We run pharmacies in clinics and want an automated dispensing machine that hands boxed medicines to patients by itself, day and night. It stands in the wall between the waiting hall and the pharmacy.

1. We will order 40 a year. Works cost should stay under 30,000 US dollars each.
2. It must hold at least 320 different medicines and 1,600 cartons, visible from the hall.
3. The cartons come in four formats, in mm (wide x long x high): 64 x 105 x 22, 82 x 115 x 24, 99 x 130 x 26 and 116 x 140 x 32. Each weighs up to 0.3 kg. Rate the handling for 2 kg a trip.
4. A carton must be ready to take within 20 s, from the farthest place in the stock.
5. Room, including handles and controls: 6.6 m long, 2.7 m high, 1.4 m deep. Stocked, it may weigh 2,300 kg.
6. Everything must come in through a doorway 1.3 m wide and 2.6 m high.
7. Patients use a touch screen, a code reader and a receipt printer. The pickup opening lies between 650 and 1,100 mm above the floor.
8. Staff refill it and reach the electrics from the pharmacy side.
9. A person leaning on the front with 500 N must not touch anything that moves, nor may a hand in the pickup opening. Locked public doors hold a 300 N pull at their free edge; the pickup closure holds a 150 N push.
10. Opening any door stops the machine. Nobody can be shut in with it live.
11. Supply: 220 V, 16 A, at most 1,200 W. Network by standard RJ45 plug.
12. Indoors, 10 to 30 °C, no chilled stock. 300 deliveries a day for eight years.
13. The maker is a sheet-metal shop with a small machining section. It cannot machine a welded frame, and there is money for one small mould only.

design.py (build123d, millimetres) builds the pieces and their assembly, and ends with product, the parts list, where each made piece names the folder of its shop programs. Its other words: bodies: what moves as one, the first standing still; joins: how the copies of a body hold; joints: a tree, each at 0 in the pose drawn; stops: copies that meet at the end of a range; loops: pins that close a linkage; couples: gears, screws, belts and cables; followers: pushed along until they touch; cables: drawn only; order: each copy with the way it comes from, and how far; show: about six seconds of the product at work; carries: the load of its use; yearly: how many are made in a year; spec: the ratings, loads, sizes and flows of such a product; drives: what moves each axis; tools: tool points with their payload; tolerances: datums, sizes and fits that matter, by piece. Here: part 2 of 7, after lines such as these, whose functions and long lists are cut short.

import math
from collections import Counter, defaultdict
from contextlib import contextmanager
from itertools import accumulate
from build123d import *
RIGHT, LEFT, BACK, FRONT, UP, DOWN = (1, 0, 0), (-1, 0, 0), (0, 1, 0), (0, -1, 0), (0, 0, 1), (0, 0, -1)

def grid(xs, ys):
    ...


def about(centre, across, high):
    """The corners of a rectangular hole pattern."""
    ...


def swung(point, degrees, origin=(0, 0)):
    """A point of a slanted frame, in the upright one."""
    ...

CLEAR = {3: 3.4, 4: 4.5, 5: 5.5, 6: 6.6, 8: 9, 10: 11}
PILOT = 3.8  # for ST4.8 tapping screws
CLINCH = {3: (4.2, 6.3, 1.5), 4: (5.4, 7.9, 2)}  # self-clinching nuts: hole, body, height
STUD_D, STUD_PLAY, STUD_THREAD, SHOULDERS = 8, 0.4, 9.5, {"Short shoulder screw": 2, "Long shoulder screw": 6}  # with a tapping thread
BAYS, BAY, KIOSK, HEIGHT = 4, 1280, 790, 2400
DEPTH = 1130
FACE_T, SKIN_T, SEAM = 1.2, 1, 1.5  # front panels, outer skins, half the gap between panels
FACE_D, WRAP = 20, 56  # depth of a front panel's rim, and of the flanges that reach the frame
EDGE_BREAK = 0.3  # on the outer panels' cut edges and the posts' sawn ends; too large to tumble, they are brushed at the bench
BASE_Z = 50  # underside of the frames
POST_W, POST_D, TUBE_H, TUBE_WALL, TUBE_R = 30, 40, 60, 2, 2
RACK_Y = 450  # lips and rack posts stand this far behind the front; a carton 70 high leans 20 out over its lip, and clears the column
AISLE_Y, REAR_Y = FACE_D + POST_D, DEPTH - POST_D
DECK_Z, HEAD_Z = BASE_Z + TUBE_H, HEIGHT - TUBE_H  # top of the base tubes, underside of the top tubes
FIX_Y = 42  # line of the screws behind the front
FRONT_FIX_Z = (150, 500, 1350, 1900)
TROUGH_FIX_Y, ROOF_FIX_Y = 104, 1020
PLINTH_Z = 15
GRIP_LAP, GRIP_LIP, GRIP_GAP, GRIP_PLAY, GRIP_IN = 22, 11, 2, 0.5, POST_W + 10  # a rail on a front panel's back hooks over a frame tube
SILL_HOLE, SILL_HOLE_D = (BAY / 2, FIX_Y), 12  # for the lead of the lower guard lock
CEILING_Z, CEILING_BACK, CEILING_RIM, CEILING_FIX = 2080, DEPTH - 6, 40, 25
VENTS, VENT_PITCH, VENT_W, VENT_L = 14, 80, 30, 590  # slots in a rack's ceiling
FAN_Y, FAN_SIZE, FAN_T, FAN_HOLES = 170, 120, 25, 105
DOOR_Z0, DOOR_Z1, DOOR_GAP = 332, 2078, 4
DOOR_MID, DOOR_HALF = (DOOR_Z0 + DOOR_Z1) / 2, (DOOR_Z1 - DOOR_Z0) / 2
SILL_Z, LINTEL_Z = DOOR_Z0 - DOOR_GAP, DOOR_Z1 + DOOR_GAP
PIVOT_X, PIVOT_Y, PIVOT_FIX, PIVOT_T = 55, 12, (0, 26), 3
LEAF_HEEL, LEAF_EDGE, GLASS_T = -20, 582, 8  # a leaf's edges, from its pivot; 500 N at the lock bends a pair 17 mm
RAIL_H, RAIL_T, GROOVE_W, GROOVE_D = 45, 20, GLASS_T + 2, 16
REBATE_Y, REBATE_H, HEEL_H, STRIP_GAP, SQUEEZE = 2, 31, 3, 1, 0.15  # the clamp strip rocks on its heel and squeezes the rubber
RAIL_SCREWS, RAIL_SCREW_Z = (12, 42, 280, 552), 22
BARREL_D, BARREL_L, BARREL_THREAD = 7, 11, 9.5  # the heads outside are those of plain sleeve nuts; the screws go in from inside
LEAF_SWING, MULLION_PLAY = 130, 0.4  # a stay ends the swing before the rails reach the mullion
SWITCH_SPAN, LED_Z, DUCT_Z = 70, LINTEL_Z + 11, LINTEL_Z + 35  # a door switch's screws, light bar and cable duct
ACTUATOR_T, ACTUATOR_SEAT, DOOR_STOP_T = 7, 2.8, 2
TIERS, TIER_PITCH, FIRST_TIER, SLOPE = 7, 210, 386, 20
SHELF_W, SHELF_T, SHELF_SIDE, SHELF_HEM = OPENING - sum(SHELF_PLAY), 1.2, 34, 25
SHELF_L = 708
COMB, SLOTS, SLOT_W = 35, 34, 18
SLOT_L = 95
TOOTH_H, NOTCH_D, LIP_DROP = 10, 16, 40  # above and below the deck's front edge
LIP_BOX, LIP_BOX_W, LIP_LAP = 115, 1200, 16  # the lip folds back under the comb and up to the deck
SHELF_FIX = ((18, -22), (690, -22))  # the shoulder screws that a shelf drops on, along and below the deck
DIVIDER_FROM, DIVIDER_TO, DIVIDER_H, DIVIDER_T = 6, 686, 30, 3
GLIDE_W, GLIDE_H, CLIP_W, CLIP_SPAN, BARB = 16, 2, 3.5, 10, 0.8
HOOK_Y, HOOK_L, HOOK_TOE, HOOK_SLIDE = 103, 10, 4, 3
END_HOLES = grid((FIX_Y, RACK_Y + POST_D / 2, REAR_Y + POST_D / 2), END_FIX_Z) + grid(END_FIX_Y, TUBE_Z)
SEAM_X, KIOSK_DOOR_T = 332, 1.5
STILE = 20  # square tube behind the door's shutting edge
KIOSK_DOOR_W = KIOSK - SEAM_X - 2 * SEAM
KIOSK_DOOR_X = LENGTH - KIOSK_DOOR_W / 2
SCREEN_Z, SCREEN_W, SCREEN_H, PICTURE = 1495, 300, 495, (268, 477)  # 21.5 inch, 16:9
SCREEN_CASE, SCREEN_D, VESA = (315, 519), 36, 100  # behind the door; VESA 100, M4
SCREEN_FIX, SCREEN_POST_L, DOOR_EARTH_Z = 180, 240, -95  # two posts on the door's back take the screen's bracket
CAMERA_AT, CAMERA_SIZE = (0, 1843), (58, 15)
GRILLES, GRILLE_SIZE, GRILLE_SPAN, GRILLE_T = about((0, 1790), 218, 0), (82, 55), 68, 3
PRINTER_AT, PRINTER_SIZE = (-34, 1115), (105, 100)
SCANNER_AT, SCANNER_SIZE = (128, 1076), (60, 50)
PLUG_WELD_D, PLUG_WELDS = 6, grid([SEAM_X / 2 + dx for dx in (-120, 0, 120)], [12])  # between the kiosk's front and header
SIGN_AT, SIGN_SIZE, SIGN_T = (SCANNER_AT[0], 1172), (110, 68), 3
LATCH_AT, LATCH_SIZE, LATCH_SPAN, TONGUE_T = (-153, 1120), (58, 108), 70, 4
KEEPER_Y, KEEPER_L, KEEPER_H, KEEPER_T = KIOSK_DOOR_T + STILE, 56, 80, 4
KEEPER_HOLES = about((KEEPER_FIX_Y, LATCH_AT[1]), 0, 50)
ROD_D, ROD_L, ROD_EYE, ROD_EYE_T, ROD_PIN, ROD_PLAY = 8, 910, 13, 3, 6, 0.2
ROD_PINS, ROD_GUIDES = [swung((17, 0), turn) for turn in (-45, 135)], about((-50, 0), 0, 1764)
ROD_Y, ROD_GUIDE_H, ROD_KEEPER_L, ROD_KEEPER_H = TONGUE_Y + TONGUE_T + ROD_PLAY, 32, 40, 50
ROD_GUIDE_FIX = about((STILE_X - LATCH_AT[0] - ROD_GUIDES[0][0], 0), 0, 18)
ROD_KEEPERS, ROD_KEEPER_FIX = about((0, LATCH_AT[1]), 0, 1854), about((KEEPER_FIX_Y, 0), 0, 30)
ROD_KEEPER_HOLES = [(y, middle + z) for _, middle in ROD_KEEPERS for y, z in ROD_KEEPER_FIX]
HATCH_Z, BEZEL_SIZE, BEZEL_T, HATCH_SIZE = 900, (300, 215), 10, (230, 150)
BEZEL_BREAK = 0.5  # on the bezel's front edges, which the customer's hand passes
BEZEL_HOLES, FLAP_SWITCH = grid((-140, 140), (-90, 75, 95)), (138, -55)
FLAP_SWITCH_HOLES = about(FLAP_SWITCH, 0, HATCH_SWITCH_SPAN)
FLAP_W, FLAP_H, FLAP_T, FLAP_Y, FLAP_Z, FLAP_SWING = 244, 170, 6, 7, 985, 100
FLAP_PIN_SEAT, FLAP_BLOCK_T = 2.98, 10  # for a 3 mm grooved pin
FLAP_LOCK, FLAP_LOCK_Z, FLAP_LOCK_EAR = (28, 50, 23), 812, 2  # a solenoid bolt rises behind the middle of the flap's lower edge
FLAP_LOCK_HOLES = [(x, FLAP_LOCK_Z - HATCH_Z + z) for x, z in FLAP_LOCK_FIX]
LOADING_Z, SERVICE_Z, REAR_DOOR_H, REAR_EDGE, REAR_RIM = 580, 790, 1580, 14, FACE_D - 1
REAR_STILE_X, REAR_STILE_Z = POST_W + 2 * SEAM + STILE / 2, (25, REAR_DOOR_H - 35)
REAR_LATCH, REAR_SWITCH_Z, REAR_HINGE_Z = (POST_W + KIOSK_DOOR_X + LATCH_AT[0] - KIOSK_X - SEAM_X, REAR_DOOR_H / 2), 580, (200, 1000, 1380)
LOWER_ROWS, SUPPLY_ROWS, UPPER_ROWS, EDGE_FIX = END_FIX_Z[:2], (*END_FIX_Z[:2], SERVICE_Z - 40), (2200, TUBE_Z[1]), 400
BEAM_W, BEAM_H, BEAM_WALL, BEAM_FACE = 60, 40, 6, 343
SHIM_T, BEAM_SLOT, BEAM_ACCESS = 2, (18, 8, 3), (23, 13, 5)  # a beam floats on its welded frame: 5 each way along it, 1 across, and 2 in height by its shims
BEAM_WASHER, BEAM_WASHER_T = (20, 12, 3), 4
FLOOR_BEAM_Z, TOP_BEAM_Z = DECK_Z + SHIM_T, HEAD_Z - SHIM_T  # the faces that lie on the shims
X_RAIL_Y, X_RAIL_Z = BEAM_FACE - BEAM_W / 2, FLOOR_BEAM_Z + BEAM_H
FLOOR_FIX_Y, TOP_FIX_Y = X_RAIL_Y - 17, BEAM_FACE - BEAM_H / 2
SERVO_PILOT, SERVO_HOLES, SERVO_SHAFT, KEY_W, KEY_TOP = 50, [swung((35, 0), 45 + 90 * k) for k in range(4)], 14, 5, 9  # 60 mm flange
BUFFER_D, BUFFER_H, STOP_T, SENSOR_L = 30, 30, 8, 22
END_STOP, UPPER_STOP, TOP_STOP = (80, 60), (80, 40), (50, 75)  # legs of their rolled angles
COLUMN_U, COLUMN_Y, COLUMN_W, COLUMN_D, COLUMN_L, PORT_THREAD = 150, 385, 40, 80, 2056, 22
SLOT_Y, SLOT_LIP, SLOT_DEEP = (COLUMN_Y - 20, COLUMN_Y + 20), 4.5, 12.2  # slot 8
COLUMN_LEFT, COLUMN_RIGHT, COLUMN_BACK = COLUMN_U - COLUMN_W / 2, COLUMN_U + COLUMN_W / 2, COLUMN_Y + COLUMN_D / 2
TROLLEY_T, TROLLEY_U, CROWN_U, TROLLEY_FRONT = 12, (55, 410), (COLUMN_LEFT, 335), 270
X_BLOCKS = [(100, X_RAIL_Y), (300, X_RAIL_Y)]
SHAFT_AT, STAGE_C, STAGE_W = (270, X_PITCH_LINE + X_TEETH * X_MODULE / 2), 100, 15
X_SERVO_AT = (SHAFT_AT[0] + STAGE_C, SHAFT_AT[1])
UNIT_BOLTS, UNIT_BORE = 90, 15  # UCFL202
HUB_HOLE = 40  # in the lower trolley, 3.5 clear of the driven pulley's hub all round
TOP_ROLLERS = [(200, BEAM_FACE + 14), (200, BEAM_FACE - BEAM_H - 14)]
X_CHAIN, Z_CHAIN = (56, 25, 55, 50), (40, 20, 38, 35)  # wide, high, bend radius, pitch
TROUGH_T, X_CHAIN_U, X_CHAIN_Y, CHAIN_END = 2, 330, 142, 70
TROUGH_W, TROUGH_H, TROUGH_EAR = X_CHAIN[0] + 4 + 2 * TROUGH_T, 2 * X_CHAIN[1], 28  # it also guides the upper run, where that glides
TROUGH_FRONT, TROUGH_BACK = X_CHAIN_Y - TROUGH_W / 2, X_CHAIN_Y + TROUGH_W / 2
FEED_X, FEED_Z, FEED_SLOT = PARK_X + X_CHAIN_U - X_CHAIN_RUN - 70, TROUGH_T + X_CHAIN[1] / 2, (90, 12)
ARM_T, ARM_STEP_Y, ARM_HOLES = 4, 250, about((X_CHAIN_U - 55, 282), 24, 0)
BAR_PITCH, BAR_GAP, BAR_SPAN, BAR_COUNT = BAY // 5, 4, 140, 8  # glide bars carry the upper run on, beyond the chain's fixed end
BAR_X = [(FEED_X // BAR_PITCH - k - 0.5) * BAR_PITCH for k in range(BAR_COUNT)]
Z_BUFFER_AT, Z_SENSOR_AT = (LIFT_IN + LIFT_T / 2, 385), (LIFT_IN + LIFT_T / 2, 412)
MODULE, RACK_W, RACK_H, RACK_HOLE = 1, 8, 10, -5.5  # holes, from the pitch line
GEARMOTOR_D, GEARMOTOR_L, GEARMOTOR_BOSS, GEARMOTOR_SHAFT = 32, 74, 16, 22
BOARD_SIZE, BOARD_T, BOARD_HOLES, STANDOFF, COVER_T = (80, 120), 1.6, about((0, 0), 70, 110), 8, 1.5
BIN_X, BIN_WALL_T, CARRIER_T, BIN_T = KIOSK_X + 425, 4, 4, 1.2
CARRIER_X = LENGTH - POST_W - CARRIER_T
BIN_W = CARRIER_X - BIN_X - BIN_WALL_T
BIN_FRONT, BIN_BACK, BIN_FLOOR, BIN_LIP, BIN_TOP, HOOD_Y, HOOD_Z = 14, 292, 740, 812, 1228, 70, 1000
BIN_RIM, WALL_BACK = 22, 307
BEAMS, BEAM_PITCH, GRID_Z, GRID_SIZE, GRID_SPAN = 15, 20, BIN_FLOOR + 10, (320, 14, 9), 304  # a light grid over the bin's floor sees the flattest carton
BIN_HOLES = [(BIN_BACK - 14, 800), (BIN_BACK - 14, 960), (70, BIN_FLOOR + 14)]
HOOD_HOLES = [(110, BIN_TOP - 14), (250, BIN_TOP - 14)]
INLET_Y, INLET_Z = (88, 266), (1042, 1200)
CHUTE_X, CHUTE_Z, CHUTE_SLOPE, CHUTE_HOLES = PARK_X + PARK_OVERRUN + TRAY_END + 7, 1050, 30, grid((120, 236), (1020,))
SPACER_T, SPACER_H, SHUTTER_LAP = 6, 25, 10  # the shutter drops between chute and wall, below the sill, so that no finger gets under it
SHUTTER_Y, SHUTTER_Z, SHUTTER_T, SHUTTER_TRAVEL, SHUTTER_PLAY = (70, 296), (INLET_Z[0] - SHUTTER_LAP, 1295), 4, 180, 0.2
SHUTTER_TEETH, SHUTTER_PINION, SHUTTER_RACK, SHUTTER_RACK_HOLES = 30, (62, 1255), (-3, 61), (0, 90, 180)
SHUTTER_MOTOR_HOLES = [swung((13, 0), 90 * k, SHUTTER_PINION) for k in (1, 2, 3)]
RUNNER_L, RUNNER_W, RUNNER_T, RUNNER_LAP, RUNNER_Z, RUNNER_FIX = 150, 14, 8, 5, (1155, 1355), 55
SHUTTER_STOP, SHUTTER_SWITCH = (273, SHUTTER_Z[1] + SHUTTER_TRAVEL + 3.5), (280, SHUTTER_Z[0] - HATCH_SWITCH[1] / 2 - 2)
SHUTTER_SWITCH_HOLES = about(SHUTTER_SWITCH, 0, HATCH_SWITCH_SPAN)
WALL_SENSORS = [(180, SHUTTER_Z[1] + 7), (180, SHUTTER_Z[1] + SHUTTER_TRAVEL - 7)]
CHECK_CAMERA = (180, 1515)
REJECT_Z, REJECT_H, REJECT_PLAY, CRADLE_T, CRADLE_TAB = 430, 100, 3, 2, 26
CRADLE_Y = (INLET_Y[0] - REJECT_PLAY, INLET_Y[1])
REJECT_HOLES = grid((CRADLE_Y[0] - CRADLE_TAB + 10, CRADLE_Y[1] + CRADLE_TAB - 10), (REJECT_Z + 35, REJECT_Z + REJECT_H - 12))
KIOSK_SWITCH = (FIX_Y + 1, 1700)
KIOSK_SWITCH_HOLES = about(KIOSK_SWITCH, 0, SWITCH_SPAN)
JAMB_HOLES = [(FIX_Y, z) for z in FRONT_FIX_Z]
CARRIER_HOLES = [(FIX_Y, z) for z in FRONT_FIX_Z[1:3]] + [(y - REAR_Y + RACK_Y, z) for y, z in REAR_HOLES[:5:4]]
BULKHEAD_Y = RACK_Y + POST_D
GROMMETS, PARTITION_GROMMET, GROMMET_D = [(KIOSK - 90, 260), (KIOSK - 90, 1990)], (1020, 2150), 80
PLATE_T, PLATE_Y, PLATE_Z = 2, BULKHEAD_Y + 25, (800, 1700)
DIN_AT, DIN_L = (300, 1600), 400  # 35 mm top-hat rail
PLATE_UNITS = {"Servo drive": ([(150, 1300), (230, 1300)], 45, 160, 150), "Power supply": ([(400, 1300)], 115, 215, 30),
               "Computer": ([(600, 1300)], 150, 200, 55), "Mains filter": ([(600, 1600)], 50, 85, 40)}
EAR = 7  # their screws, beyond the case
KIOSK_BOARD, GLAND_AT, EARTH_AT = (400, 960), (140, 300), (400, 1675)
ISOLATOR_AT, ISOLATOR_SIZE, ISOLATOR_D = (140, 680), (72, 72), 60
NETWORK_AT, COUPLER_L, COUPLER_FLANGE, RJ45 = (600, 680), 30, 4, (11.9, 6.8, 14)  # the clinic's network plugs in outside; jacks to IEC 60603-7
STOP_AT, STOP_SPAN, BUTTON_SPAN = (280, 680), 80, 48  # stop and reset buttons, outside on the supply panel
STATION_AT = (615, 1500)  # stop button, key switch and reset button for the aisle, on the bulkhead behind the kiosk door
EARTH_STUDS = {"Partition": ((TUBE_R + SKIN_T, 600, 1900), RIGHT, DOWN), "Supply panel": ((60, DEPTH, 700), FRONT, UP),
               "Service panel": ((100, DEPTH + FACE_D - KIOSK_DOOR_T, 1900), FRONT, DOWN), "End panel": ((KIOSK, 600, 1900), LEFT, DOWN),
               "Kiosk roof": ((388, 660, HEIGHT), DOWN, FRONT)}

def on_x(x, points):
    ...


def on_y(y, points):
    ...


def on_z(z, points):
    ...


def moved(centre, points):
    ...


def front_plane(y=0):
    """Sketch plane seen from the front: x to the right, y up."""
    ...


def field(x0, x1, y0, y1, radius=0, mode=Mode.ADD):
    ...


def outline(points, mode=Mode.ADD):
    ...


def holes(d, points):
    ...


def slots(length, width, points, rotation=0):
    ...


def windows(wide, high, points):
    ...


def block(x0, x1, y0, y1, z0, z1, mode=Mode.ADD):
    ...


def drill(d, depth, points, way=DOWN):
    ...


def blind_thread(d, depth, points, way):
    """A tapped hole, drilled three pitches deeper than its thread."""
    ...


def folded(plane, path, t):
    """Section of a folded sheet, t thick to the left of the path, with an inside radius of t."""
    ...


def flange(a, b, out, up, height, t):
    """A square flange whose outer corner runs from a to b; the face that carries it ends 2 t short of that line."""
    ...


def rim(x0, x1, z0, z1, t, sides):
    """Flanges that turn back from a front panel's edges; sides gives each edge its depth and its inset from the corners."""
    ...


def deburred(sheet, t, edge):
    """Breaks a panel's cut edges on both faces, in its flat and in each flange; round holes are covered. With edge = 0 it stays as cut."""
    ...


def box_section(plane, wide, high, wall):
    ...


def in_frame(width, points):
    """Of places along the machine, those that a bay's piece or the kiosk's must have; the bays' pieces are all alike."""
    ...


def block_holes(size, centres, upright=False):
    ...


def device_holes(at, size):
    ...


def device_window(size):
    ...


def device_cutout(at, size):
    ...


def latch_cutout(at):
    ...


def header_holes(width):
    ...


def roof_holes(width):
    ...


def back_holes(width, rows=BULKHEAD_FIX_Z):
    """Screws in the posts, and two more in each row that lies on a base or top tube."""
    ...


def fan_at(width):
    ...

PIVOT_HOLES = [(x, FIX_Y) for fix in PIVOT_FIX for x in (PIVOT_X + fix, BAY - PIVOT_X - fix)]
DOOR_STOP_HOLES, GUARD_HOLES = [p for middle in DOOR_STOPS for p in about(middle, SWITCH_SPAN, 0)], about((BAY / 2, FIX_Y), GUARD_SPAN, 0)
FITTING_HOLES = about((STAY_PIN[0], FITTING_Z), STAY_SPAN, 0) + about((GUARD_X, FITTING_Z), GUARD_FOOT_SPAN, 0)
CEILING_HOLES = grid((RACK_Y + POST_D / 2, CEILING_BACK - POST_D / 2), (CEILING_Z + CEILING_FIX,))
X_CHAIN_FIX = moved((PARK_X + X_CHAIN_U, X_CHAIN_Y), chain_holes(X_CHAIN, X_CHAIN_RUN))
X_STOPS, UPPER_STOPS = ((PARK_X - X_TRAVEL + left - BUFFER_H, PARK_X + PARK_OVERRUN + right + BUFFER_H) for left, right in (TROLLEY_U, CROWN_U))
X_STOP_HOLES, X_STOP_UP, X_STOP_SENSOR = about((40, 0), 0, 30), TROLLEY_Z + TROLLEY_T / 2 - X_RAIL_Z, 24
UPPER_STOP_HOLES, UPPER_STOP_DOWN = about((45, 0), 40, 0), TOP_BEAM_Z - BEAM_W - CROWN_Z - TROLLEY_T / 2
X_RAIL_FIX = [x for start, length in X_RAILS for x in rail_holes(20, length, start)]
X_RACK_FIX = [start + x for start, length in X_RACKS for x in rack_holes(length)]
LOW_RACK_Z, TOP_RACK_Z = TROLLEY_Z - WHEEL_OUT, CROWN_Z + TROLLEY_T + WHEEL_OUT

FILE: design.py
def make_plinth(edge=EDGE_BREAK):
    t = FACE_T
    with BuildPart() as panel:
        with BuildSketch(front_plane(t)):
            field(SEAM + 2 * t, BAY - SEAM - 2 * t, PLINTH_Z + 2 * t, SILL_Z - 2 * t)
        extrude(amount=t)
        rim(SEAM, BAY - SEAM, PLINTH_Z, SILL_Z, t, {LEFT: (FACE_D, 0), RIGHT: (FACE_D, 0), DOWN: (FACE_D, 0), UP: (WRAP, POST_W)})
        drill(CLEAR[5], t, on_z(SILL_Z, PIVOT_HOLES + DOOR_STOP_HOLES + GUARD_HOLES))
        drill(SILL_HOLE_D + 2, t, on_z(SILL_Z, [SILL_HOLE]))
    return deburred(panel.part, t, edge)


def hook_rail(width):
    """Spot-welded to a panel's back, near its lower edge. Its lip drops behind the frame tube whose top is z = 0; the panel's screws keep it down."""
    back = AISLE_Y + GRIP_PLAY
    path = [(FACE_T, GRIP_GAP + GRIP_LAP), (FACE_T, GRIP_GAP), (back, GRIP_GAP), (back, GRIP_GAP - GRIP_LIP)]
    with BuildPart() as rail:
        extrude(folded(Plane.YZ.offset(GRIP_IN), path, FACE_T), amount=width - 2 * GRIP_IN)
    return rail.part


def make_hook_rail():
    return hook_rail(BAY)


def make_kiosk_hook_rail():
    return hook_rail(SEAM_X)


def post_cover(path, edge):
    with BuildPart() as cover:
        extrude(folded(Plane.XY, path, FACE_T), amount=DOOR_HALF + DOOR_GAP - 0.5, both=True)
        drill(CLEAR[5], 3 * POST_W, [(1.5 * POST_W, FIX_Y, z - DOOR_MID) for z in FRONT_FIX_Z[1:]], LEFT)
    return deburred(cover.part, FACE_T, edge)


def make_mullion(edge=EDGE_BREAK):
    half = POST_W + MULLION_PLAY + FACE_T
    return post_cover([(-half, WRAP), (-half, 0), (half, 0), (half, WRAP)], edge)


def make_left_jamb(edge=EDGE_BREAK):
    return post_cover([(0, FACE_D), (0, 0), (POST_W + FACE_T, 0), (POST_W + FACE_T, WRAP)], edge)


def make_right_jamb(edge=EDGE_BREAK):
    with BuildPart() as jamb:
        mirror(make_left_jamb(edge), Plane.YZ)
    return jamb.part


def make_ceiling():
    """Screwed to the left posts; on the right it floats on shoulder screws."""
    t, x1, y1 = SKIN_T, POST_W + SHELF_W, CEILING_BACK
    fixings = moved((0, -CEILING_Z), CEILING_HOLES)
    with BuildPart() as panel:
        with BuildSketch():
            field(POST_W + 2 * t, x1 - 2 * t, RACK_Y + 2 * t, y1 - 2 * t)
            slots(VENT_L, VENT_W, [(BAY / 2 + VENT_PITCH * (k - (VENTS - 1) / 2), (RACK_Y + y1) / 2) for k in range(VENTS)], 90)
        extrude(amount=t)
        for x, out in ((POST_W, LEFT), (x1, RIGHT)):
            flange((x, RACK_Y + 2 * t, 0), (x, y1 - 2 * t, 0), out, UP, CEILING_RIM, t)
        for y, out in ((RACK_Y, FRONT), (y1, BACK)):
            flange((POST_W + 2 * t, y, 0), (x1 - 2 * t, y, 0), out, UP, CEILING_RIM, t)
        drill(CLEAR[5], t, on_x(POST_W, fixings), RIGHT)
        drill(STUD_D + STUD_PLAY, t, on_x(x1, fixings), LEFT)
    return panel.part


def roof(width):
    with BuildPart() as sheet:
        with BuildSketch():
            field(SEAM, width - SEAM, WRAP + 1, DEPTH)
            holes(CLEAR[5], roof_holes(width) + about(fan_at(width), FAN_HOLES, FAN_HOLES)[::3])
            for k in range(-4, 5):
                slots(2 * round(math.sqrt(56 ** 2 - (11 * k) ** 2)), 7, moved(fan_at(width), [(0, 11 * k)]))
            if width == KIOSK:
                holes(CLEAR[4], [EARTH_STUDS["Kiosk roof"][0][:2]])
        extrude(amount=SKIN_T)
    return sheet.part


def make_bay_roof(edge=EDGE_BREAK):
    return deburred(roof(BAY), SKIN_T, edge)


def make_kiosk_roof(edge=EDGE_BREAK):
    return deburred(roof(KIOSK), SKIN_T, edge)


def air_inlet(width):
    with Locations(*moved((width / 2, 220), grid((-100, 0, 100), range(0, 90, 15)))):
        SlotOverall(80, 6)


def back_sheet(width, z0, z1, door_side, rows):
    """A fixed sheet of the back; its edge beside the door is folded out."""
    t = SKIN_T
    with BuildSketch(front_plane(t)) as face:
        field(SEAM, width - SEAM, z0 + 2 * t * (door_side == DOWN), z1 - 2 * t * (door_side == UP))
    extrude(face.sketch, amount=t)
    rim(0, width, z0, z1, t, {door_side: (REAR_RIM, REAR_EDGE)})
    drill(CLEAR[5], t, on_y(0, back_holes(width, rows)), BACK)


def make_bay_back(edge=EDGE_BREAK):
    with BuildPart() as sheet:
        back_sheet(BAY, BASE_Z, LOADING_Z - 2 * SEAM, UP, LOWER_ROWS)
        with BuildSketch(front_plane(SKIN_T)):
            air_inlet(BAY)
        extrude(amount=SKIN_T, mode=Mode.SUBTRACT)
    return deburred(sheet.part, SKIN_T, edge)


def make_upper_back(edge=EDGE_BREAK):
    with BuildPart() as sheet:
        back_sheet(BAY, LOADING_Z + REAR_DOOR_H + 2 * SEAM, HEIGHT, DOWN, UPPER_ROWS)
    return deburred(sheet.part, SKIN_T, edge)


def make_supply_panel(edge=EDGE_BREAK):
    """The foot of the kiosk's back; it stays on, with the gland, the main switch, the stop button and the network coupler."""
    with BuildPart() as sheet:
        back_sheet(KIOSK, BASE_Z, SERVICE_Z - 2 * SEAM, UP, SUPPLY_ROWS)
        with BuildSketch(front_plane(SKIN_T)):
            air_inlet(KIOSK)
            with Locations(ISOLATOR_AT):
                Rectangle(*device_window(ISOLATOR_SIZE))
        extrude(amount=SKIN_T, mode=Mode.SUBTRACT)
        drill(20.4, SKIN_T, on_y(0, [GLAND_AT, STOP_AT, NETWORK_AT]), BACK)
        drill(CLEAR[3], SKIN_T, on_y(0, device_holes(ISOLATOR_AT, ISOLATOR_SIZE)), BACK)
        drill(CLEAR[4], SKIN_T, on_y(0, [EARTH_STUDS["Supply panel"][0][::2], *about(STOP_AT, 0, STOP_SPAN)]), BACK)
    return deburred(sheet.part, SKIN_T, edge)


def rear_door(width):
    t = KIOSK_DOOR_T
    with BuildPart() as door:
        with BuildSketch(front_plane(t)):
            field(REAR_EDGE + 2 * t, width - REAR_EDGE - 2 * t, 2 * t, REAR_DOOR_H - 2 * t)
            latch_cutout(REAR_LATCH)
            if width == KIOSK:
                x, _, z = EARTH_STUDS["Service panel"][0]
                holes(CLEAR[4], [(KIOSK - x, z - SERVICE_Z)])
        extrude(amount=t)
        rim(REAR_EDGE, width - REAR_EDGE, 0, REAR_DOOR_H, t, {side: (REAR_RIM, 0) for side in (LEFT, RIGHT, UP, DOWN)})
    return door.part


def make_loading_door():
    """Opens the high ends of the lanes, and the shelves' way out."""
    return rear_door(BAY)


def make_service_panel():
    """A keyed door over the whole control plate."""
    return rear_door(KIOSK)


def make_end_panel(edge=EDGE_BREAK):
    with BuildPart() as sheet:
        with BuildSketch(Plane.YZ):
            field(FACE_D + 8, DEPTH, BASE_Z, HEIGHT)
            holes(CLEAR[5], END_HOLES)
            holes(CLEAR[4], [EARTH_STUDS["End panel"][0][1:]])
        extrude(amount=SKIN_T)
    return deburred(sheet.part, SKIN_T, edge)


# ---------------------------------------------------------------- shelves

SLOT_X = [(k - (SLOTS - 1) / 2) * COMB for k in range(SLOTS)]
DIVIDER_X = [(k - SLOTS) * COMB / 2 for k in range(2 * SLOTS + 1)]
TINE_X = DIVIDER_X[::2]


def make_deck():
    """Its top lies on z = 0; the front is a comb that lets the fingers up. The front notches of its sides place it, the rear ones only bear."""
    t, half = SHELF_T, SHELF_W / 2
    with BuildPart() as deck:
        with BuildSketch():
            comb = [p for x in SLOT_X for p in ((x - SLOT_W / 2, 0), (x - SLOT_W / 2, SLOT_L), (x + SLOT_W / 2, SLOT_L), (x + SLOT_W / 2, 0))]
            outline([(2 * t - half, 0), *comb, (half - 2 * t, 0), (half - 2 * t, SHELF_L - 2 * t), (2 * t - half, SHELF_L - 2 * t)])
            windows(DIVIDER_T + 0.5, HOOK_L + 1, grid(DIVIDER_X, [HOOK_Y + HOOK_SLIDE]))
            windows(DIVIDER_T + 0.5, CLIP_SPAN + 0.4, grid(DIVIDER_X, [DIVIDER_TO - CLIP_SPAN / 2]))
        extrude(amount=-t)
        for x, out in ((-half, LEFT), (half, RIGHT)):
            flange((x, 2, 0), (x, SHELF_L - 2 * t, 0), out, DOWN, SHELF_SIDE, t)
        flange((2 * t - half, SHELF_L, 0), (half - 2 * t, SHELF_L, 0), BACK, DOWN, SHELF_HEM, t)
        with BuildSketch(Plane.YZ):
            for (s, z), spare in zip(SHELF_FIX, (0, 2)):
                front, back, top = s - STUD_D / 2 - STUD_PLAY - spare, s + STUD_D / 2 + spare, z + STUD_D / 2
                outline([(front - 3, -SHELF_SIDE), (front, z - 4), (front, top), (back, top), (back, z - 4), (back + 3, -SHELF_SIDE)])
        extrude(amount=half, both=True, mode=Mode.SUBTRACT)
    return deck.part


def make_lip():
    """Toothed stop and box stiffener; its lap is spot-welded, and each tooth laser-welded to its tine. The origin is the deck's front edge."""
    t, rise = SHELF_T, math.tan(math.radians(SLOPE))
    under = swung((0, t - LIP_DROP + t * rise), -SLOPE)[1]
    back = [(LIP_BOX, under), (LIP_BOX, -t), (LIP_BOX + LIP_LAP, -t)]
    path = [(0, TOOTH_H), (0, t - LIP_DROP + t * rise), *[swung(p, SLOPE) for p in back]]
    with BuildPart() as lip:
        extrude(folded(Plane.YZ, path[::-1], t), amount=LIP_BOX_W / 2, both=True)
        block(-SHELF_W / 2, SHELF_W / 2, -t, 0, -SHELF_SIDE, TOOTH_H)
        with BuildSketch(front_plane()):
            with Locations(*[(x, TOOTH_H) for x in SLOT_X]):
                Rectangle(SLOT_W, 2 * (TOOTH_H + NOTCH_D))
        extrude(amount=t, mode=Mode.SUBTRACT)
    return lip.part


def make_divider():
    """Cartons glide on its two feet. A hook goes under the deck with room for shrinkage, and two barbed legs snap in at the back."""
    catch, toe, heel = -SHELF_T - 0.3, HOOK_Y - HOOK_L / 2, HOOK_Y + HOOK_L / 2
    clip, half = DIVIDER_TO - CLIP_SPAN / 2, CLIP_SPAN / 2
    hook = [(toe + HOOK_TOE, 0), (toe + HOOK_TOE, -SHELF_T - 1), (toe, -SHELF_T - 1), (toe, -5), (heel, -5), (heel, 0)]
    leg = [(half - CLIP_W, 18), (half - CLIP_W, -5), (half - 1, -5), (half + BARB, catch - 0.6), (half + BARB, catch), (half, catch)]
    slit = [(clip - half - 2.5, 0), (clip - half - 2.5, 18), (clip - half, 18)]
    top = [(DIVIDER_TO, DIVIDER_H - 6), (DIVIDER_TO - 6, DIVIDER_H), (DIVIDER_FROM + 6, DIVIDER_H), (DIVIDER_FROM, DIVIDER_H - 6)]
    start, end = DIVIDER_FROM + 8, slit[0][0] - 2
    with BuildPart() as divider:
        with BuildSketch(Plane.YZ):
            outline([(DIVIDER_FROM, 0), *hook, *slit, *[(clip - s, z) for s, z in leg[::-1]], *[(clip + s, z) for s, z in leg], *top])
        extrude(amount=DIVIDER_T / 2, both=True)
        foot = [(DIVIDER_T / 2, 0), (GLIDE_W / 2, 0.1), (GLIDE_W / 2, GLIDE_H - 0.1), (DIVIDER_T / 2, GLIDE_H)]
        with BuildSketch(front_plane(end)):
            outline(foot + [(-x, z) for x, z in foot[::-1]])
        extrude(amount=end - start)
        with BuildSketch():  # the feet run out at a slant
            for side, (y, inward) in grid((-1, 1), ((start, 1), (end, -1))):
                outline([(side * DIVIDER_T / 2, y), (side * GLIDE_W, y), (side * GLIDE_W, y + 4 * inward)])
        extrude(amount=GLIDE_H, mode=Mode.SUBTRACT)
    return divider.part


# ---------------------------------------------------------------- glass doors

def make_door_rail():
    """With its strip it clamps the glass's edge; the groove opens downward from z = 0, and the pivot stands on x = 0."""
    side, jaw = RAIL_T / 2, GROOVE_W / 2 - SQUEEZE
    with BuildPart() as rail:
        with BuildSketch(Plane.YZ.offset(LEAF_HEEL)):
            outline([(-jaw, 0), (-jaw, GROOVE_D), (REBATE_Y, GROOVE_D), (REBATE_Y, REBATE_H), (side, REBATE_H), (side, RAIL_H - 1),
                     (side - 1, RAIL_H), (1 - side, RAIL_H), (-side, RAIL_H - 1), (-side, 1), (1 - side, 0)])
        extrude(amount=LEAF_EDGE - LEAF_HEEL)
        drill(BARREL_D, RAIL_T, [(x, -side, RAIL_SCREW_Z) for x in RAIL_SCREWS], BACK)
        drill(10, 10, [(0, 0, RAIL_H)])
        blind_thread(5, 10, on_y(side, FITTING_HOLES), FRONT)
    return rail.part


def make_mirrored_door_rail():
    with BuildPart() as rail:
        mirror(make_door_rail(), Plane.XY)
    return rail.part


def make_clamp_strip():
    side, jaw, top = RAIL_T / 2, GROOVE_W / 2 - SQUEEZE, REBATE_H - 0.3
    with BuildPart() as strip:
        with BuildSketch(Plane.YZ.offset(LEAF_HEEL)):
            outline([(jaw, 0), (side - 1, 0), (side, 1), (side, top), (REBATE_Y, top), (REBATE_Y, top - HEEL_H), (REBATE_Y + STRIP_GAP, top - HEEL_H),
                     (REBATE_Y + STRIP_GAP, GROOVE_D), (jaw, GROOVE_D)])
        extrude(amount=LEAF_EDGE - LEAF_HEEL)
        drill(CLEAR[5], RAIL_T, [(x, side, RAIL_SCREW_Z) for x in RAIL_SCREWS], FRONT)
    return strip.part


def make_mirrored_clamp_strip():
    with BuildPart() as strip:
        mirror(make_clamp_strip(), Plane.XY)
    return strip.part


def make_door_stop():
    """On the sill, behind a leaf's lower rail; slots let it be set."""
    face = PIVOT_Y + RAIL_T / 2
    with BuildPart() as stop:
        extrude(folded(Plane.YZ, [(face, 22), (face, 0), (WRAP, 0)], DOOR_STOP_T), amount=SWITCH_SPAN / 2 + 10, both=True)
        with BuildSketch(), Locations(*about((0, FIX_Y), SWITCH_SPAN, 0)):
            SlotOverall(8, CLEAR[5], rotation=90)
        extrude(amount=DOOR_STOP_T, mode=Mode.SUBTRACT)
    return stop.part


# ---------------------------------------------------------------- kiosk front

def make_kiosk_front(edge=EDGE_BREAK):
    t = FACE_T
    with BuildPart() as panel:
        with BuildSketch(front_plane(t)):
            field(SEAM + 2 * t, SEAM_X - 2 * t, PLINTH_Z + 2 * t, LINTEL_Z - 2 * t)
        extrude(amount=t)
        rim(SEAM, SEAM_X, PLINTH_Z, LINTEL_Z, t, {side: (FACE_D, 0) for side in (LEFT, UP, DOWN)})
        drill(PLUG_WELD_D, t, on_z(LINTEL_Z, PLUG_WELDS))
    return deburred(panel.part, t, edge)


def make_kiosk_header(edge=EDGE_BREAK):
    """Its lower rim is plug-welded to the kiosk front's upper one, in a tight seam."""
    t, top = FACE_T, HEIGHT + FACE_T
    with BuildPart() as panel:
        with BuildSketch(front_plane(t)):
            field(SEAM + 2 * t, KIOSK - 2 * t, LINTEL_Z + 2 * t, top - 2 * t)
        extrude(amount=t)
        rim(SEAM, KIOSK, LINTEL_Z, top, t, {LEFT: (FACE_D, 0), RIGHT: (FACE_D, 0), UP: (WRAP, 0), DOWN: (FACE_D, 0)})
        drill(CLEAR[5], t, on_z(top, header_holes(KIOSK)))
    return deburred(panel.part, t, edge)


def make_door_jamb():
    """Angle behind the kiosk front's edge, screwed to the post beside the door."""
    with BuildPart() as jamb:
        extrude(folded(Plane.XY.offset(DECK_Z + 5), [(-25, FACE_T), (0, FACE_T), (0, WRAP)], FACE_T), amount=DOOR_Z1 - DECK_Z - 5)
        drill(CLEAR[5], FACE_T, on_x(0, JAMB_HOLES + KIOSK_SWITCH_HOLES + KEEPER_HOLES + ROD_KEEPER_HOLES), LEFT)
    return jamb.part


def make_kiosk_door(edge=EDGE_BREAK):
    t, half = KIOSK_DOOR_T, KIOSK_DOOR_W / 2
    with BuildPart() as door:
        with BuildSketch(front_plane(t)):
            field(-half, half - 2 * t, PLINTH_Z + 2 * t, DOOR_Z1 - 2 * t)
            windows(SCREEN_W + 1, SCREEN_H + 1, [(0, SCREEN_Z)])
            windows(HATCH_SIZE[0] + 2, HATCH_SIZE[1] + 2, [(0, HATCH_Z)])
            holes(CLEAR[4], moved((0, HATCH_Z), BEZEL_HOLES + FLAP_SWITCH_HOLES + FLAP_LOCK_HOLES))
            for at, size in ((CAMERA_AT, CAMERA_SIZE), (PRINTER_AT, PRINTER_SIZE), (SCANNER_AT, SCANNER_SIZE)):
                device_cutout(at, size)
            latch_cutout(LATCH_AT)
            holes(46, GRILLES)
            holes(CLEAR[3], [p for at in GRILLES for p in about(at, GRILLE_SPAN, 0)])
        extrude(amount=t)
        rim(-half, half, PLINTH_Z, DOOR_Z1, t, {side: (FACE_D, 0) for side in (RIGHT, UP, DOWN)})
    return deburred(door.part, t, edge)


def stile(z0, z1, screw_z):
    with BuildPart() as tube:
        extrude(box_section(Plane.XY.offset(z0), STILE, STILE, TUBE_WALL), amount=z1 - z0)
        drill(PILOT, TUBE_WALL, [(0, STILE / 2, z) for z in screw_z], FRONT)
    return tube.part


def make_door_stile():
    guides = [LATCH_AT[1] + z for middle in ROD_GUIDES for _, z in moved(middle, ROD_GUIDE_FIX)]
    return stile(DECK_Z + 5, DOOR_Z1 - 5, [KIOSK_SWITCH[1], *guides])


def make_rear_stile():
    return stile(*REAR_STILE_Z, [REAR_SWITCH_Z])


def make_screen_post():
    with BuildPart() as tube:
        extrude(box_section(Plane.XY, STILE, STILE, TUBE_WALL), amount=SCREEN_POST_L / 2, both=True)
        drill(PILOT, TUBE_WALL, on_y(STILE / 2, about((0, 0), 0, VESA)), FRONT)
        drill(4, TUBE_WALL, [(0, STILE / 2, DOOR_EARTH_Z)], FRONT)
    return tube.part


def keeper_angle(face, long, high, middle, fixings):
    """Slots let it be set."""
    with BuildPart() as keeper:
        extrude(folded(Plane.XY.offset(middle), [(0, AISLE_Y), (0, face), (long, face)], KEEPER_T), amount=high / 2, both=True)
        with BuildSketch(Plane.YZ), Locations(*fixings):
            SlotOverall(8, CLEAR[5])
        extrude(amount=KEEPER_T, mode=Mode.SUBTRACT)
    return keeper.part


def make_latch_keeper():
    """The door's stile shuts on its front, and the tongue turns in behind it."""
    return keeper_angle(KEEPER_Y, KEEPER_L, KEEPER_H, LATCH_AT[1], KEEPER_HOLES)


def make_rod_keeper():
    """A latch rod's end slides in behind it."""
    return keeper_angle(ROD_Y - ROD_PLAY - KEEPER_T, ROD_KEEPER_L, ROD_KEEPER_H, 0, ROD_KEEPER_FIX)


def make_scanner_sign():
    """A plate over the scanner, bonded on with foam tape."""
    with BuildPart() as sign:
        with BuildSketch(front_plane()):
            RectangleRounded(*SIGN_SIZE, 3)
        extrude(amount=SIGN_T)
    return sign.part


def make_screen_bracket():
    t, half, foot = KIOSK_DOOR_T, SCREEN_CASE[0] / 2 + 6, SCREEN_FIX + STILE / 2
    with BuildPart() as bracket:
        path = [(-foot, KEEPER_Y), (-half, KEEPER_Y), (-half, SCREEN_D), (half, SCREEN_D), (half, KEEPER_Y), (foot, KEEPER_Y)]
        extrude(folded(Plane.XY, path, t), amount=VESA / 2 + 15, both=True)
        drill(CLEAR[4], t, on_y(SCREEN_D, about((0, 0), VESA, VESA)), BACK)
        drill(CLEAR[6], t, on_y(KEEPER_Y, about((0, 0), 2 * SCREEN_FIX, VESA)), BACK)
    return bracket.part


def make_grille():
    with BuildPart() as grille:
        with BuildSketch(front_plane()):
            RectangleRounded(*GRILLE_SIZE, 3)
            slots(52, 3, [(0, z) for z in range(-14, 15, 7)])
            holes(3, about((0, 0), GRILLE_SPAN, 0))
        extrude(amount=GRILLE_T)
    return grille.part


def make_bezel():
    with BuildPart() as bezel:
        with BuildSketch(front_plane()):
            RectangleRounded(*BEZEL_SIZE, 16)
            RectangleRounded(*HATCH_SIZE, 8, mode=Mode.SUBTRACT)
        extrude(amount=BEZEL_T)
        chamfer(bezel.faces().sort_by(Axis.Y)[0].edges(), BEZEL_BREAK)
        blind_thread(4, 5.5, on_y(0, BEZEL_HOLES + FLAP_SWITCH_HOLES + FLAP_LOCK_HOLES), FRONT)
    return bezel.part


def make_flap():
    """Hangs on two pins in its edges, on the x axis."""
    with BuildPart() as flap:
        with BuildSketch(front_plane(FLAP_T / 2)):
            field(-FLAP_W / 2, FLAP_W / 2, 4 - FLAP_H, 4, 2)
        extrude(amount=FLAP_T)
        for x, way in ((-FLAP_W / 2, RIGHT), (FLAP_W / 2, LEFT)):
            drill(FLAP_PIN_SEAT, 12, [(x, 0, 0)], way)
    return flap.part


def make_flap_block():
    """The flap's pin enters at the origin; the bezel's upper screws hold the block."""
    with BuildPart() as bearing:
        with BuildSketch(front_plane(KIOSK_DOOR_T + FLAP_BLOCK_T - FLAP_Y)):
            field(0, 26, -17, 17, 2)
            holes(CLEAR[4], about((BEZEL_HOLES[-1][0] - FLAP_W / 2 - 0.3, 0), 0, 20))
        extrude(amount=FLAP_BLOCK_T)
        drill(3.1, 10, [(0, 0, 0)], RIGHT)
    return bearing.part


# ---------------------------------------------------------------- inside the kiosk

def make_bulkhead():
    with BuildPart() as sheet:
        with BuildSketch(front_plane(SKIN_T)):
            field(4, KIOSK - 4, DECK_Z + 1, HEAD_Z - 1)
            holes(CLEAR[5], back_holes(KIOSK))
            holes(GROMMET_D, GROMMETS)
            holes(CLINCH[4][0], about(STATION_AT, 0, STOP_SPAN))
        extrude(amount=SKIN_T)
    return sheet.part


def unit_holes(name):
    places, _, high, _ = PLATE_UNITS[name]
    return [p for at in places for p in about(at, 0, high + 2 * EAR)]


PLATE_NUTS = about(DIN_AT, DIN_L - 20, 0) + [EARTH_AT] + [p for name in PLATE_UNITS for p in unit_holes(name)]


def make_control_plate():
    low, high = BULKHEAD_Y + SKIN_T, PLATE_Y - PLATE_T
    with BuildPart() as plate:
        path = [(4, low), (45, low), (45, high), (KIOSK - 45, high), (KIOSK - 45, low), (KIOSK - 4, low)]
        extrude(folded(Plane.XY.offset(PLATE_Z[0]), path, PLATE_T), amount=PLATE_Z[1] - PLATE_Z[0])
        drill(CLEAR[5], PLATE_T, on_y(low, [p for p in back_holes(KIOSK) if PLATE_Z[0] < p[1] < PLATE_Z[1]]), BACK)
        drill(CLINCH[4][0], PLATE_T, on_y(high, PLATE_NUTS), BACK)
        drill(4.2, PLATE_T, on_y(high, moved(KIOSK_BOARD, BOARD_HOLES)), BACK)
    return plate.part

def make_bin_carrier():
    with BuildPart() as plate:
        with BuildSketch(Plane.YZ):
            field(BIN_FRONT + 4, BULKHEAD_Y - 10, 420, 1500, 5)
            field(BIN_BACK + 20, RACK_Y - 30, 700, 1380, 20, Mode.SUBTRACT)
            holes(CLEAR[5], CARRIER_HOLES)
            holes(4, BIN_HOLES + HOOD_HOLES + REJECT_HOLES)
        extrude(amount=CARRIER_T)
    return plate.part


def beam_places(middle):
    return moved(middle, [(BEAM_PITCH * (k - (BEAMS - 1) / 2), 0) for k in range(BEAMS)])


def make_pickup_bin():
    t = BIN_T
    with BuildPart() as tub:
        path = [(BIN_FRONT, BIN_LIP), (BIN_FRONT, BIN_FLOOR), (BIN_BACK, BIN_FLOOR), (BIN_BACK, BIN_TOP)]
        extrude(folded(Plane.YZ.offset(2 * t), path, t), amount=BIN_W - 4 * t)
        for x, out in ((0, LEFT), (BIN_W, RIGHT)):
            flange((x, BIN_FRONT + 6, BIN_FLOOR), (x, BIN_BACK - 6, BIN_FLOOR), out, UP, BIN_RIM, t)
            flange((x, BIN_BACK, BIN_FLOOR + BIN_RIM + 2), (x, BIN_BACK, BIN_TOP - 3), out, FRONT, BIN_RIM, t)
        drill(CLEAR[4], BIN_W, on_x(0, BIN_HOLES), RIGHT)
        with BuildSketch(front_plane(BIN_FRONT + t)), Locations((KIOSK_DOOR_X - BIN_X - BIN_WALL_T, FLAP_LOCK_Z)):  # the flap's lock stands in here
            RectangleRounded(FLAP_LOCK[0] + 8, 2 * (FLAP_LOCK[1] + 3), 2)
        extrude(amount=t, mode=Mode.SUBTRACT)
        drill(4, BIN_BACK, on_y(0, beam_places((BIN_W / 2, GRID_Z))), BACK)
        drill(CLINCH[3][0], BIN_BACK, on_y(0, about((BIN_W / 2, GRID_Z), GRID_SPAN, 0)), BACK)
    return tub.part


def make_bin_hood():
    t = BIN_T
    with BuildPart() as hood:
        path = [(BIN_BACK - 2, BIN_TOP), (HOOD_Y, BIN_TOP), (HOOD_Y, HOOD_Z + t), (BIN_FRONT, HOOD_Z + t)]
        extrude(folded(Plane.YZ.offset(2 * t), path, t), amount=BIN_W - 4 * t)
        for x, out in ((0, LEFT), (BIN_W, RIGHT)):
            flange((x, HOOD_Y + 20, BIN_TOP), (x, BIN_BACK - BIN_RIM - 4, BIN_TOP), out, DOWN, BIN_RIM, t)
        drill(CLEAR[4], BIN_W, on_x(0, HOOD_HOLES), RIGHT)
    return hood.part


RUNNER_Y = (SHUTTER_Y[0] - SHUTTER_PLAY, SHUTTER_Y[1] + SHUTTER_PLAY)
RUNNER_HOLE = (RUNNER_W - RUNNER_LAP) / 2
RUNNER_HOLES = grid((RUNNER_Y[0] - RUNNER_HOLE, RUNNER_Y[1] + RUNNER_HOLE), [z + s * RUNNER_FIX for z in RUNNER_Z for s in (-1, 1)])


def make_shutter_wall():
    with BuildPart() as wall:
        with BuildSketch(Plane.YZ):
            notch = [(42, 1220), (57, 1200), (57, HOOD_Z), (20, HOOD_Z)]  # lets a driver reach the latch keeper
            guard = [(20, FLAP_Z - 22), (6, FLAP_Z - 22), (6, BIN_FLOOR)]  # keeps fingers in the hatch from the picker
            outline([(WALL_BACK, BIN_FLOOR), (WALL_BACK, 1545), (42, 1545), *notch, *guard])
            field(*INLET_Y, *INLET_Z, 3, Mode.SUBTRACT)
            holes(4, BIN_HOLES + HOOD_HOLES + CHUTE_HOLES + SHUTTER_SWITCH_HOLES + [SHUTTER_STOP])
            holes(3, RUNNER_HOLES + about(CHECK_CAMERA, 44, 0))
            holes(8, WALL_SENSORS)
            holes(GEARMOTOR_BOSS + 0.2, [SHUTTER_PINION])
            holes(CLEAR[3], SHUTTER_MOTOR_HOLES)
        extrude(amount=BIN_WALL_T)
    return wall.part


def make_shutter():
    with BuildPart() as shutter:
        with BuildSketch(Plane.YZ):
            field(*SHUTTER_Y, *SHUTTER_Z, 3)
            holes(3, [(SHUTTER_PINION[0] + SHUTTER_TEETH * MODULE / 2 - RACK_HOLE, SHUTTER_PINION[1] - s) for s in SHUTTER_RACK_HOLES])
        extrude(amount=-SHUTTER_T)
    return shutter.part


def make_shutter_runner():
    """Rebated strip along x; the shutter's edge runs at y = 0."""
    with BuildPart() as runner:
        block(-RUNNER_L / 2, RUNNER_L / 2, RUNNER_LAP - RUNNER_W, RUNNER_LAP, 0, RUNNER_T)
        block(-RUNNER_L / 2, RUNNER_L / 2, 0, RUNNER_LAP, 0, SHUTTER_T + 2 * SHUTTER_PLAY, Mode.SUBTRACT)
        drill(CLEAR[3], RUNNER_T, on_z(RUNNER_T, about((0, -RUNNER_HOLE), 2 * RUNNER_FIX, 0)))
    return runner.part


def make_chute():
    """The origin is its lower edge, just above the sill of the bin's inlet."""
    t, long = BIN_T, round((BIN_X - SPACER_T - CHUTE_X) / math.cos(math.radians(CHUTE_SLOPE)))
    low, high, normal = (swung(p, -CHUTE_SLOPE) for p in ((-42, 0), (-long, 0), (0, 1)))
    with BuildPart() as chute:
        extrude(folded(front_plane(INLET_Y[1] - 2 * t), [high, (-t, swung((-t, 0), -CHUTE_SLOPE)[1] / normal[1]), (-t, -40)], t),
                amount=INLET_Y[1] - INLET_Y[0] - 4 * t)
        for y, out in zip(INLET_Y, (FRONT, BACK)):
            flange(*on_y(y, (low, high)), out, (normal[0], 0, normal[1]), 50, t)
        drill(CLEAR[4], t, on_x(0, moved((0, -CHUTE_Z), CHUTE_HOLES)), LEFT)
    return chute.part


def make_chute_spacer():
    """The shut shutter stands on it."""
    with BuildPart() as bar:
        block(-SPACER_T, 0, *INLET_Y, SHUTTER_Z[0] - SPACER_H, SHUTTER_Z[0])
        drill(CLEAR[4], SPACER_T, on_x(0, CHUTE_HOLES), LEFT)
    return bar.part


def make_reject_shelf():
    """A channel that carries the reject bin; its side walls take the load to the carrier by their tabs."""
    t, long = CRADLE_T, CARRIER_X - CHUTE_X
    with BuildPart() as cradle:
        with BuildSketch():
            field(2 * t, long - 2 * t, CRADLE_Y[0] + 2 * t, CRADLE_Y[1] - 2 * t)
        extrude(amount=t)
        flange((0, CRADLE_Y[0] + 2 * t, 0), (0, CRADLE_Y[1] - 2 * t, 0), LEFT, UP, 20, t)
        for y, out in zip(CRADLE_Y, (FRONT, BACK)):
            flange((2 * t, y, 0), (long - 2 * t, y, 0), out, UP, REJECT_H, t)
            flange((long, y - out[1] * t, 20), (long, y - out[1] * t, REJECT_H), RIGHT, out, CRADLE_TAB + t, t)
        drill(CLEAR[4], t, on_x(long, moved((0, -REJECT_Z), REJECT_HOLES)), LEFT)
    return cradle.part


def make_reject_bin():
    """It lifts out of its shelf to be emptied."""
    t, x0, x1 = BIN_T, REJECT_PLAY, CARRIER_X - CHUTE_X - 2 * REJECT_PLAY
    y0, y1 = CRADLE_Y[0] + REJECT_PLAY, CRADLE_Y[1] - REJECT_PLAY
    with BuildPart() as tub:
        with BuildSketch():
            field(x0 + 2 * t, x1 - 2 * t, y0 + 2 * t, y1 - 2 * t)
        extrude(amount=t)
        for x, out in ((x0, LEFT), (x1, RIGHT)):
            flange((x, y0 + 2 * t, 0), (x, y1 - 2 * t, 0), out, UP, REJECT_H, t)
        for y, out in ((y0, FRONT), (y1, BACK)):
            flange((x0 + 2 * t, y, 0), (x1 - 2 * t, y, 0), out, UP, REJECT_H, t)
    return tub.part


# ---------------------------------------------------------------- travel axis

def beam_ends(width, y):
    return about((width / 2, y), width - POST_W, 0)


def beam_fixings(width, y, face, way):
    """A slot at each end, and a wider one in the wall opposite that lets screw, washer and key in."""
    for size, depth in ((BEAM_ACCESS, BEAM_WALL), (BEAM_SLOT, 2 * abs(face))):
        with BuildSketch(Plane.XY.offset(face)) as ends, Locations(*beam_ends(width, y)):
            RectangleRounded(*size)
        extrude(ends.sketch, amount=depth, dir=way, mode=Mode.SUBTRACT)


def rack_fixings(width, deep, z):
    places = in_frame(width, [(x, -deep / 2, z) for x in X_RACK_FIX])
    drill(CLEAR[8], BEAM_WALL, places, BACK)  # lets the screws' heads in
    drill(CLEAR[5], deep, places, BACK)


def stop_fixings(width, stops, pattern, face, way):
    drill(6, BEAM_WALL, in_frame(width, [(x + side * dx, y, face) for x, side in zip(stops, (-1, 1)) for dx, y in pattern]), way)


def floor_beam(width):
    """Carries the rail on top and the lower rack on its back."""
    with BuildPart() as beam:
        extrude(box_section(Plane.YZ.offset(0.5), BEAM_W, BEAM_H, BEAM_WALL), amount=width - 1)
        beam_fixings(width, FLOOR_FIX_Y - X_RAIL_Y, BEAM_H / 2, DOWN)
        rack_fixings(width, BEAM_W, LOW_RACK_Z - FLOOR_BEAM_Z - BEAM_H / 2)
        stop_fixings(width, X_STOPS, X_STOP_HOLES, BEAM_H / 2, DOWN)
        drill(5, BEAM_WALL, in_frame(width, [(x, 0, BEAM_H / 2) for x in X_RAIL_FIX]))
    return beam.part


def make_floor_beam():
    return floor_beam(BAY)


def make_kiosk_floor_beam():
    return floor_beam(KIOSK)


def top_beam(width):
    """The same tube on edge: the rollers straddle it, under the upper rack."""
    with BuildPart() as beam:
        extrude(box_section(Plane.YZ.offset(0.5), BEAM_H, BEAM_W, BEAM_WALL), amount=width - 1)
        beam_fixings(width, 0, -BEAM_W / 2, UP)
        rack_fixings(width, BEAM_H, TOP_RACK_Z - TOP_BEAM_Z + BEAM_W / 2)
        stop_fixings(width, UPPER_STOPS, UPPER_STOP_HOLES, -BEAM_W / 2, UP)
    return beam.part


def make_top_beam():
    return top_beam(BAY)


def make_kiosk_top_beam():
    return top_beam(KIOSK)


def make_beam_washer():
    """Bridges a beam's slot, and spreads the screw's load along both its edges."""
    with BuildPart() as washer:
        with BuildSketch():
            RectangleRounded(*BEAM_WASHER)
            holes(CLEAR[6], [(0, 0)])
        extrude(amount=BEAM_WASHER_T)
    return washer.part


def angle_section(plane, level, upright):
    with BuildSketch(plane) as section:
        field(0, level, 0, STOP_T)
        field(0, STOP_T, 0, upright)
    return section.sketch


def make_end_stop():
    with BuildPart() as stop:
        extrude(angle_section(front_plane(), *END_STOP), amount=40, both=True)
        drill(CLEAR[6], STOP_T, on_z(STOP_T, X_STOP_HOLES))
        drill(8, STOP_T, [(0, y, X_STOP_UP) for y in (0, -X_STOP_SENSOR)], RIGHT)
    return stop.part


def make_upper_end_stop():
    """Stops the column's head together with its foot."""
    with BuildPart() as stop:
        extrude(angle_section(front_plane(), *UPPER_STOP), amount=BEAM_H / 2, both=True)
        drill(CLEAR[6], STOP_T, on_z(STOP_T, UPPER_STOP_HOLES))
        drill(8, STOP_T, [(0, 0, UPPER_STOP_DOWN)], RIGHT)
    return stop.part


def trough(length):
    t = TROUGH_T
    with BuildPart() as channel:
        with BuildSketch():
            field(1, length - 1, TROUGH_FRONT + 2 * t, TROUGH_BACK - 2 * t)
            for x in (POST_W / 2, length - POST_W / 2):
                field(x - TROUGH_EAR / 2, x + TROUGH_EAR / 2, TROUGH_FIX_Y - 10, X_CHAIN_Y)
                slots(9, CLEAR[5], [(x, TROUGH_FIX_Y)])
            if length == BAY:
                holes(CLINCH[4][0], in_frame(BAY, X_CHAIN_FIX))
                holes(CLEAR[5], in_frame(BAY, [p for x in BAR_X for p in about((x, X_CHAIN_Y), BAR_SPAN, 0)]))
        extrude(amount=t)
        flange((POST_W + t, TROUGH_FRONT, 0), (length - POST_W - t, TROUGH_FRONT, 0), FRONT, UP, TROUGH_H, t)
        flange((1, TROUGH_BACK, 0), (length - 1, TROUGH_BACK, 0), BACK, UP, TROUGH_H, t)
        if length == BAY:
            with BuildSketch(front_plane(TROUGH_BACK)), Locations((FEED_X % BAY, FEED_Z)):  # the cables come in here
                SlotOverall(*FEED_SLOT)
            extrude(amount=t, mode=Mode.SUBTRACT)
    return channel.part


def make_bay_trough():
    return trough(BAY)


def make_kiosk_trough():
    return trough(KIOSK)


def make_glide_bar():
    """As wide and high as the chain's lower run; the gaps between the bars let them grow."""
    wide, high = X_CHAIN[:2]
    with BuildPart() as bar:
        block((BAR_GAP - BAR_PITCH) / 2, (BAR_PITCH - BAR_GAP) / 2, -wide / 2, wide / 2, 0, high)
        drill(PILOT, 14, on_z(0, about((0, 0), BAR_SPAN, 0)), UP)
    return bar.part


def make_lower_trolley():
    with BuildPart() as plate:
        with BuildSketch():
            field(*TROLLEY_U, TROLLEY_FRONT, COLUMN_BACK, 6)
            holes(CLEAR[5], block_holes(20, X_BLOCKS))
            holes(CLEAR[8], [(COLUMN_U, y) for y in SLOT_Y])
            holes(HUB_HOLE, [SHAFT_AT])
            holes(10, about(SHAFT_AT, UNIT_BOLTS, 0))
            slots(SERVO_PILOT + 2.2, SERVO_PILOT + 0.2, [X_SERVO_AT])  # the servo slides to tension the short belt
            holes(7, moved(X_SERVO_AT, SERVO_HOLES))
            holes(8, [Z_BUFFER_AT, Z_SENSOR_AT])
            holes(5, ARM_HOLES)
        extrude(amount=TROLLEY_T)
    return plate.part


def make_upper_trolley():
    with BuildPart() as plate:
        with BuildSketch():
            (left, right), (u, y), face = CROWN_U, TOP_ROLLERS[1], BEAM_FACE - BEAM_H
            outline([(left, COLUMN_BACK), (left, face), (u - 20, y - 16), (u + 20, y - 16), (right, face), (right, 405), (290, COLUMN_BACK)])
            fillet(vertices(), 6)
            holes(CLEAR[8], [(COLUMN_U, y) for y in SLOT_Y])
            holes(32, [SHAFT_AT])
            holes(10, about(SHAFT_AT, UNIT_BOLTS, 0))
            holes(8, TOP_ROLLERS)
        extrude(amount=TROLLEY_T)
    return plate.part
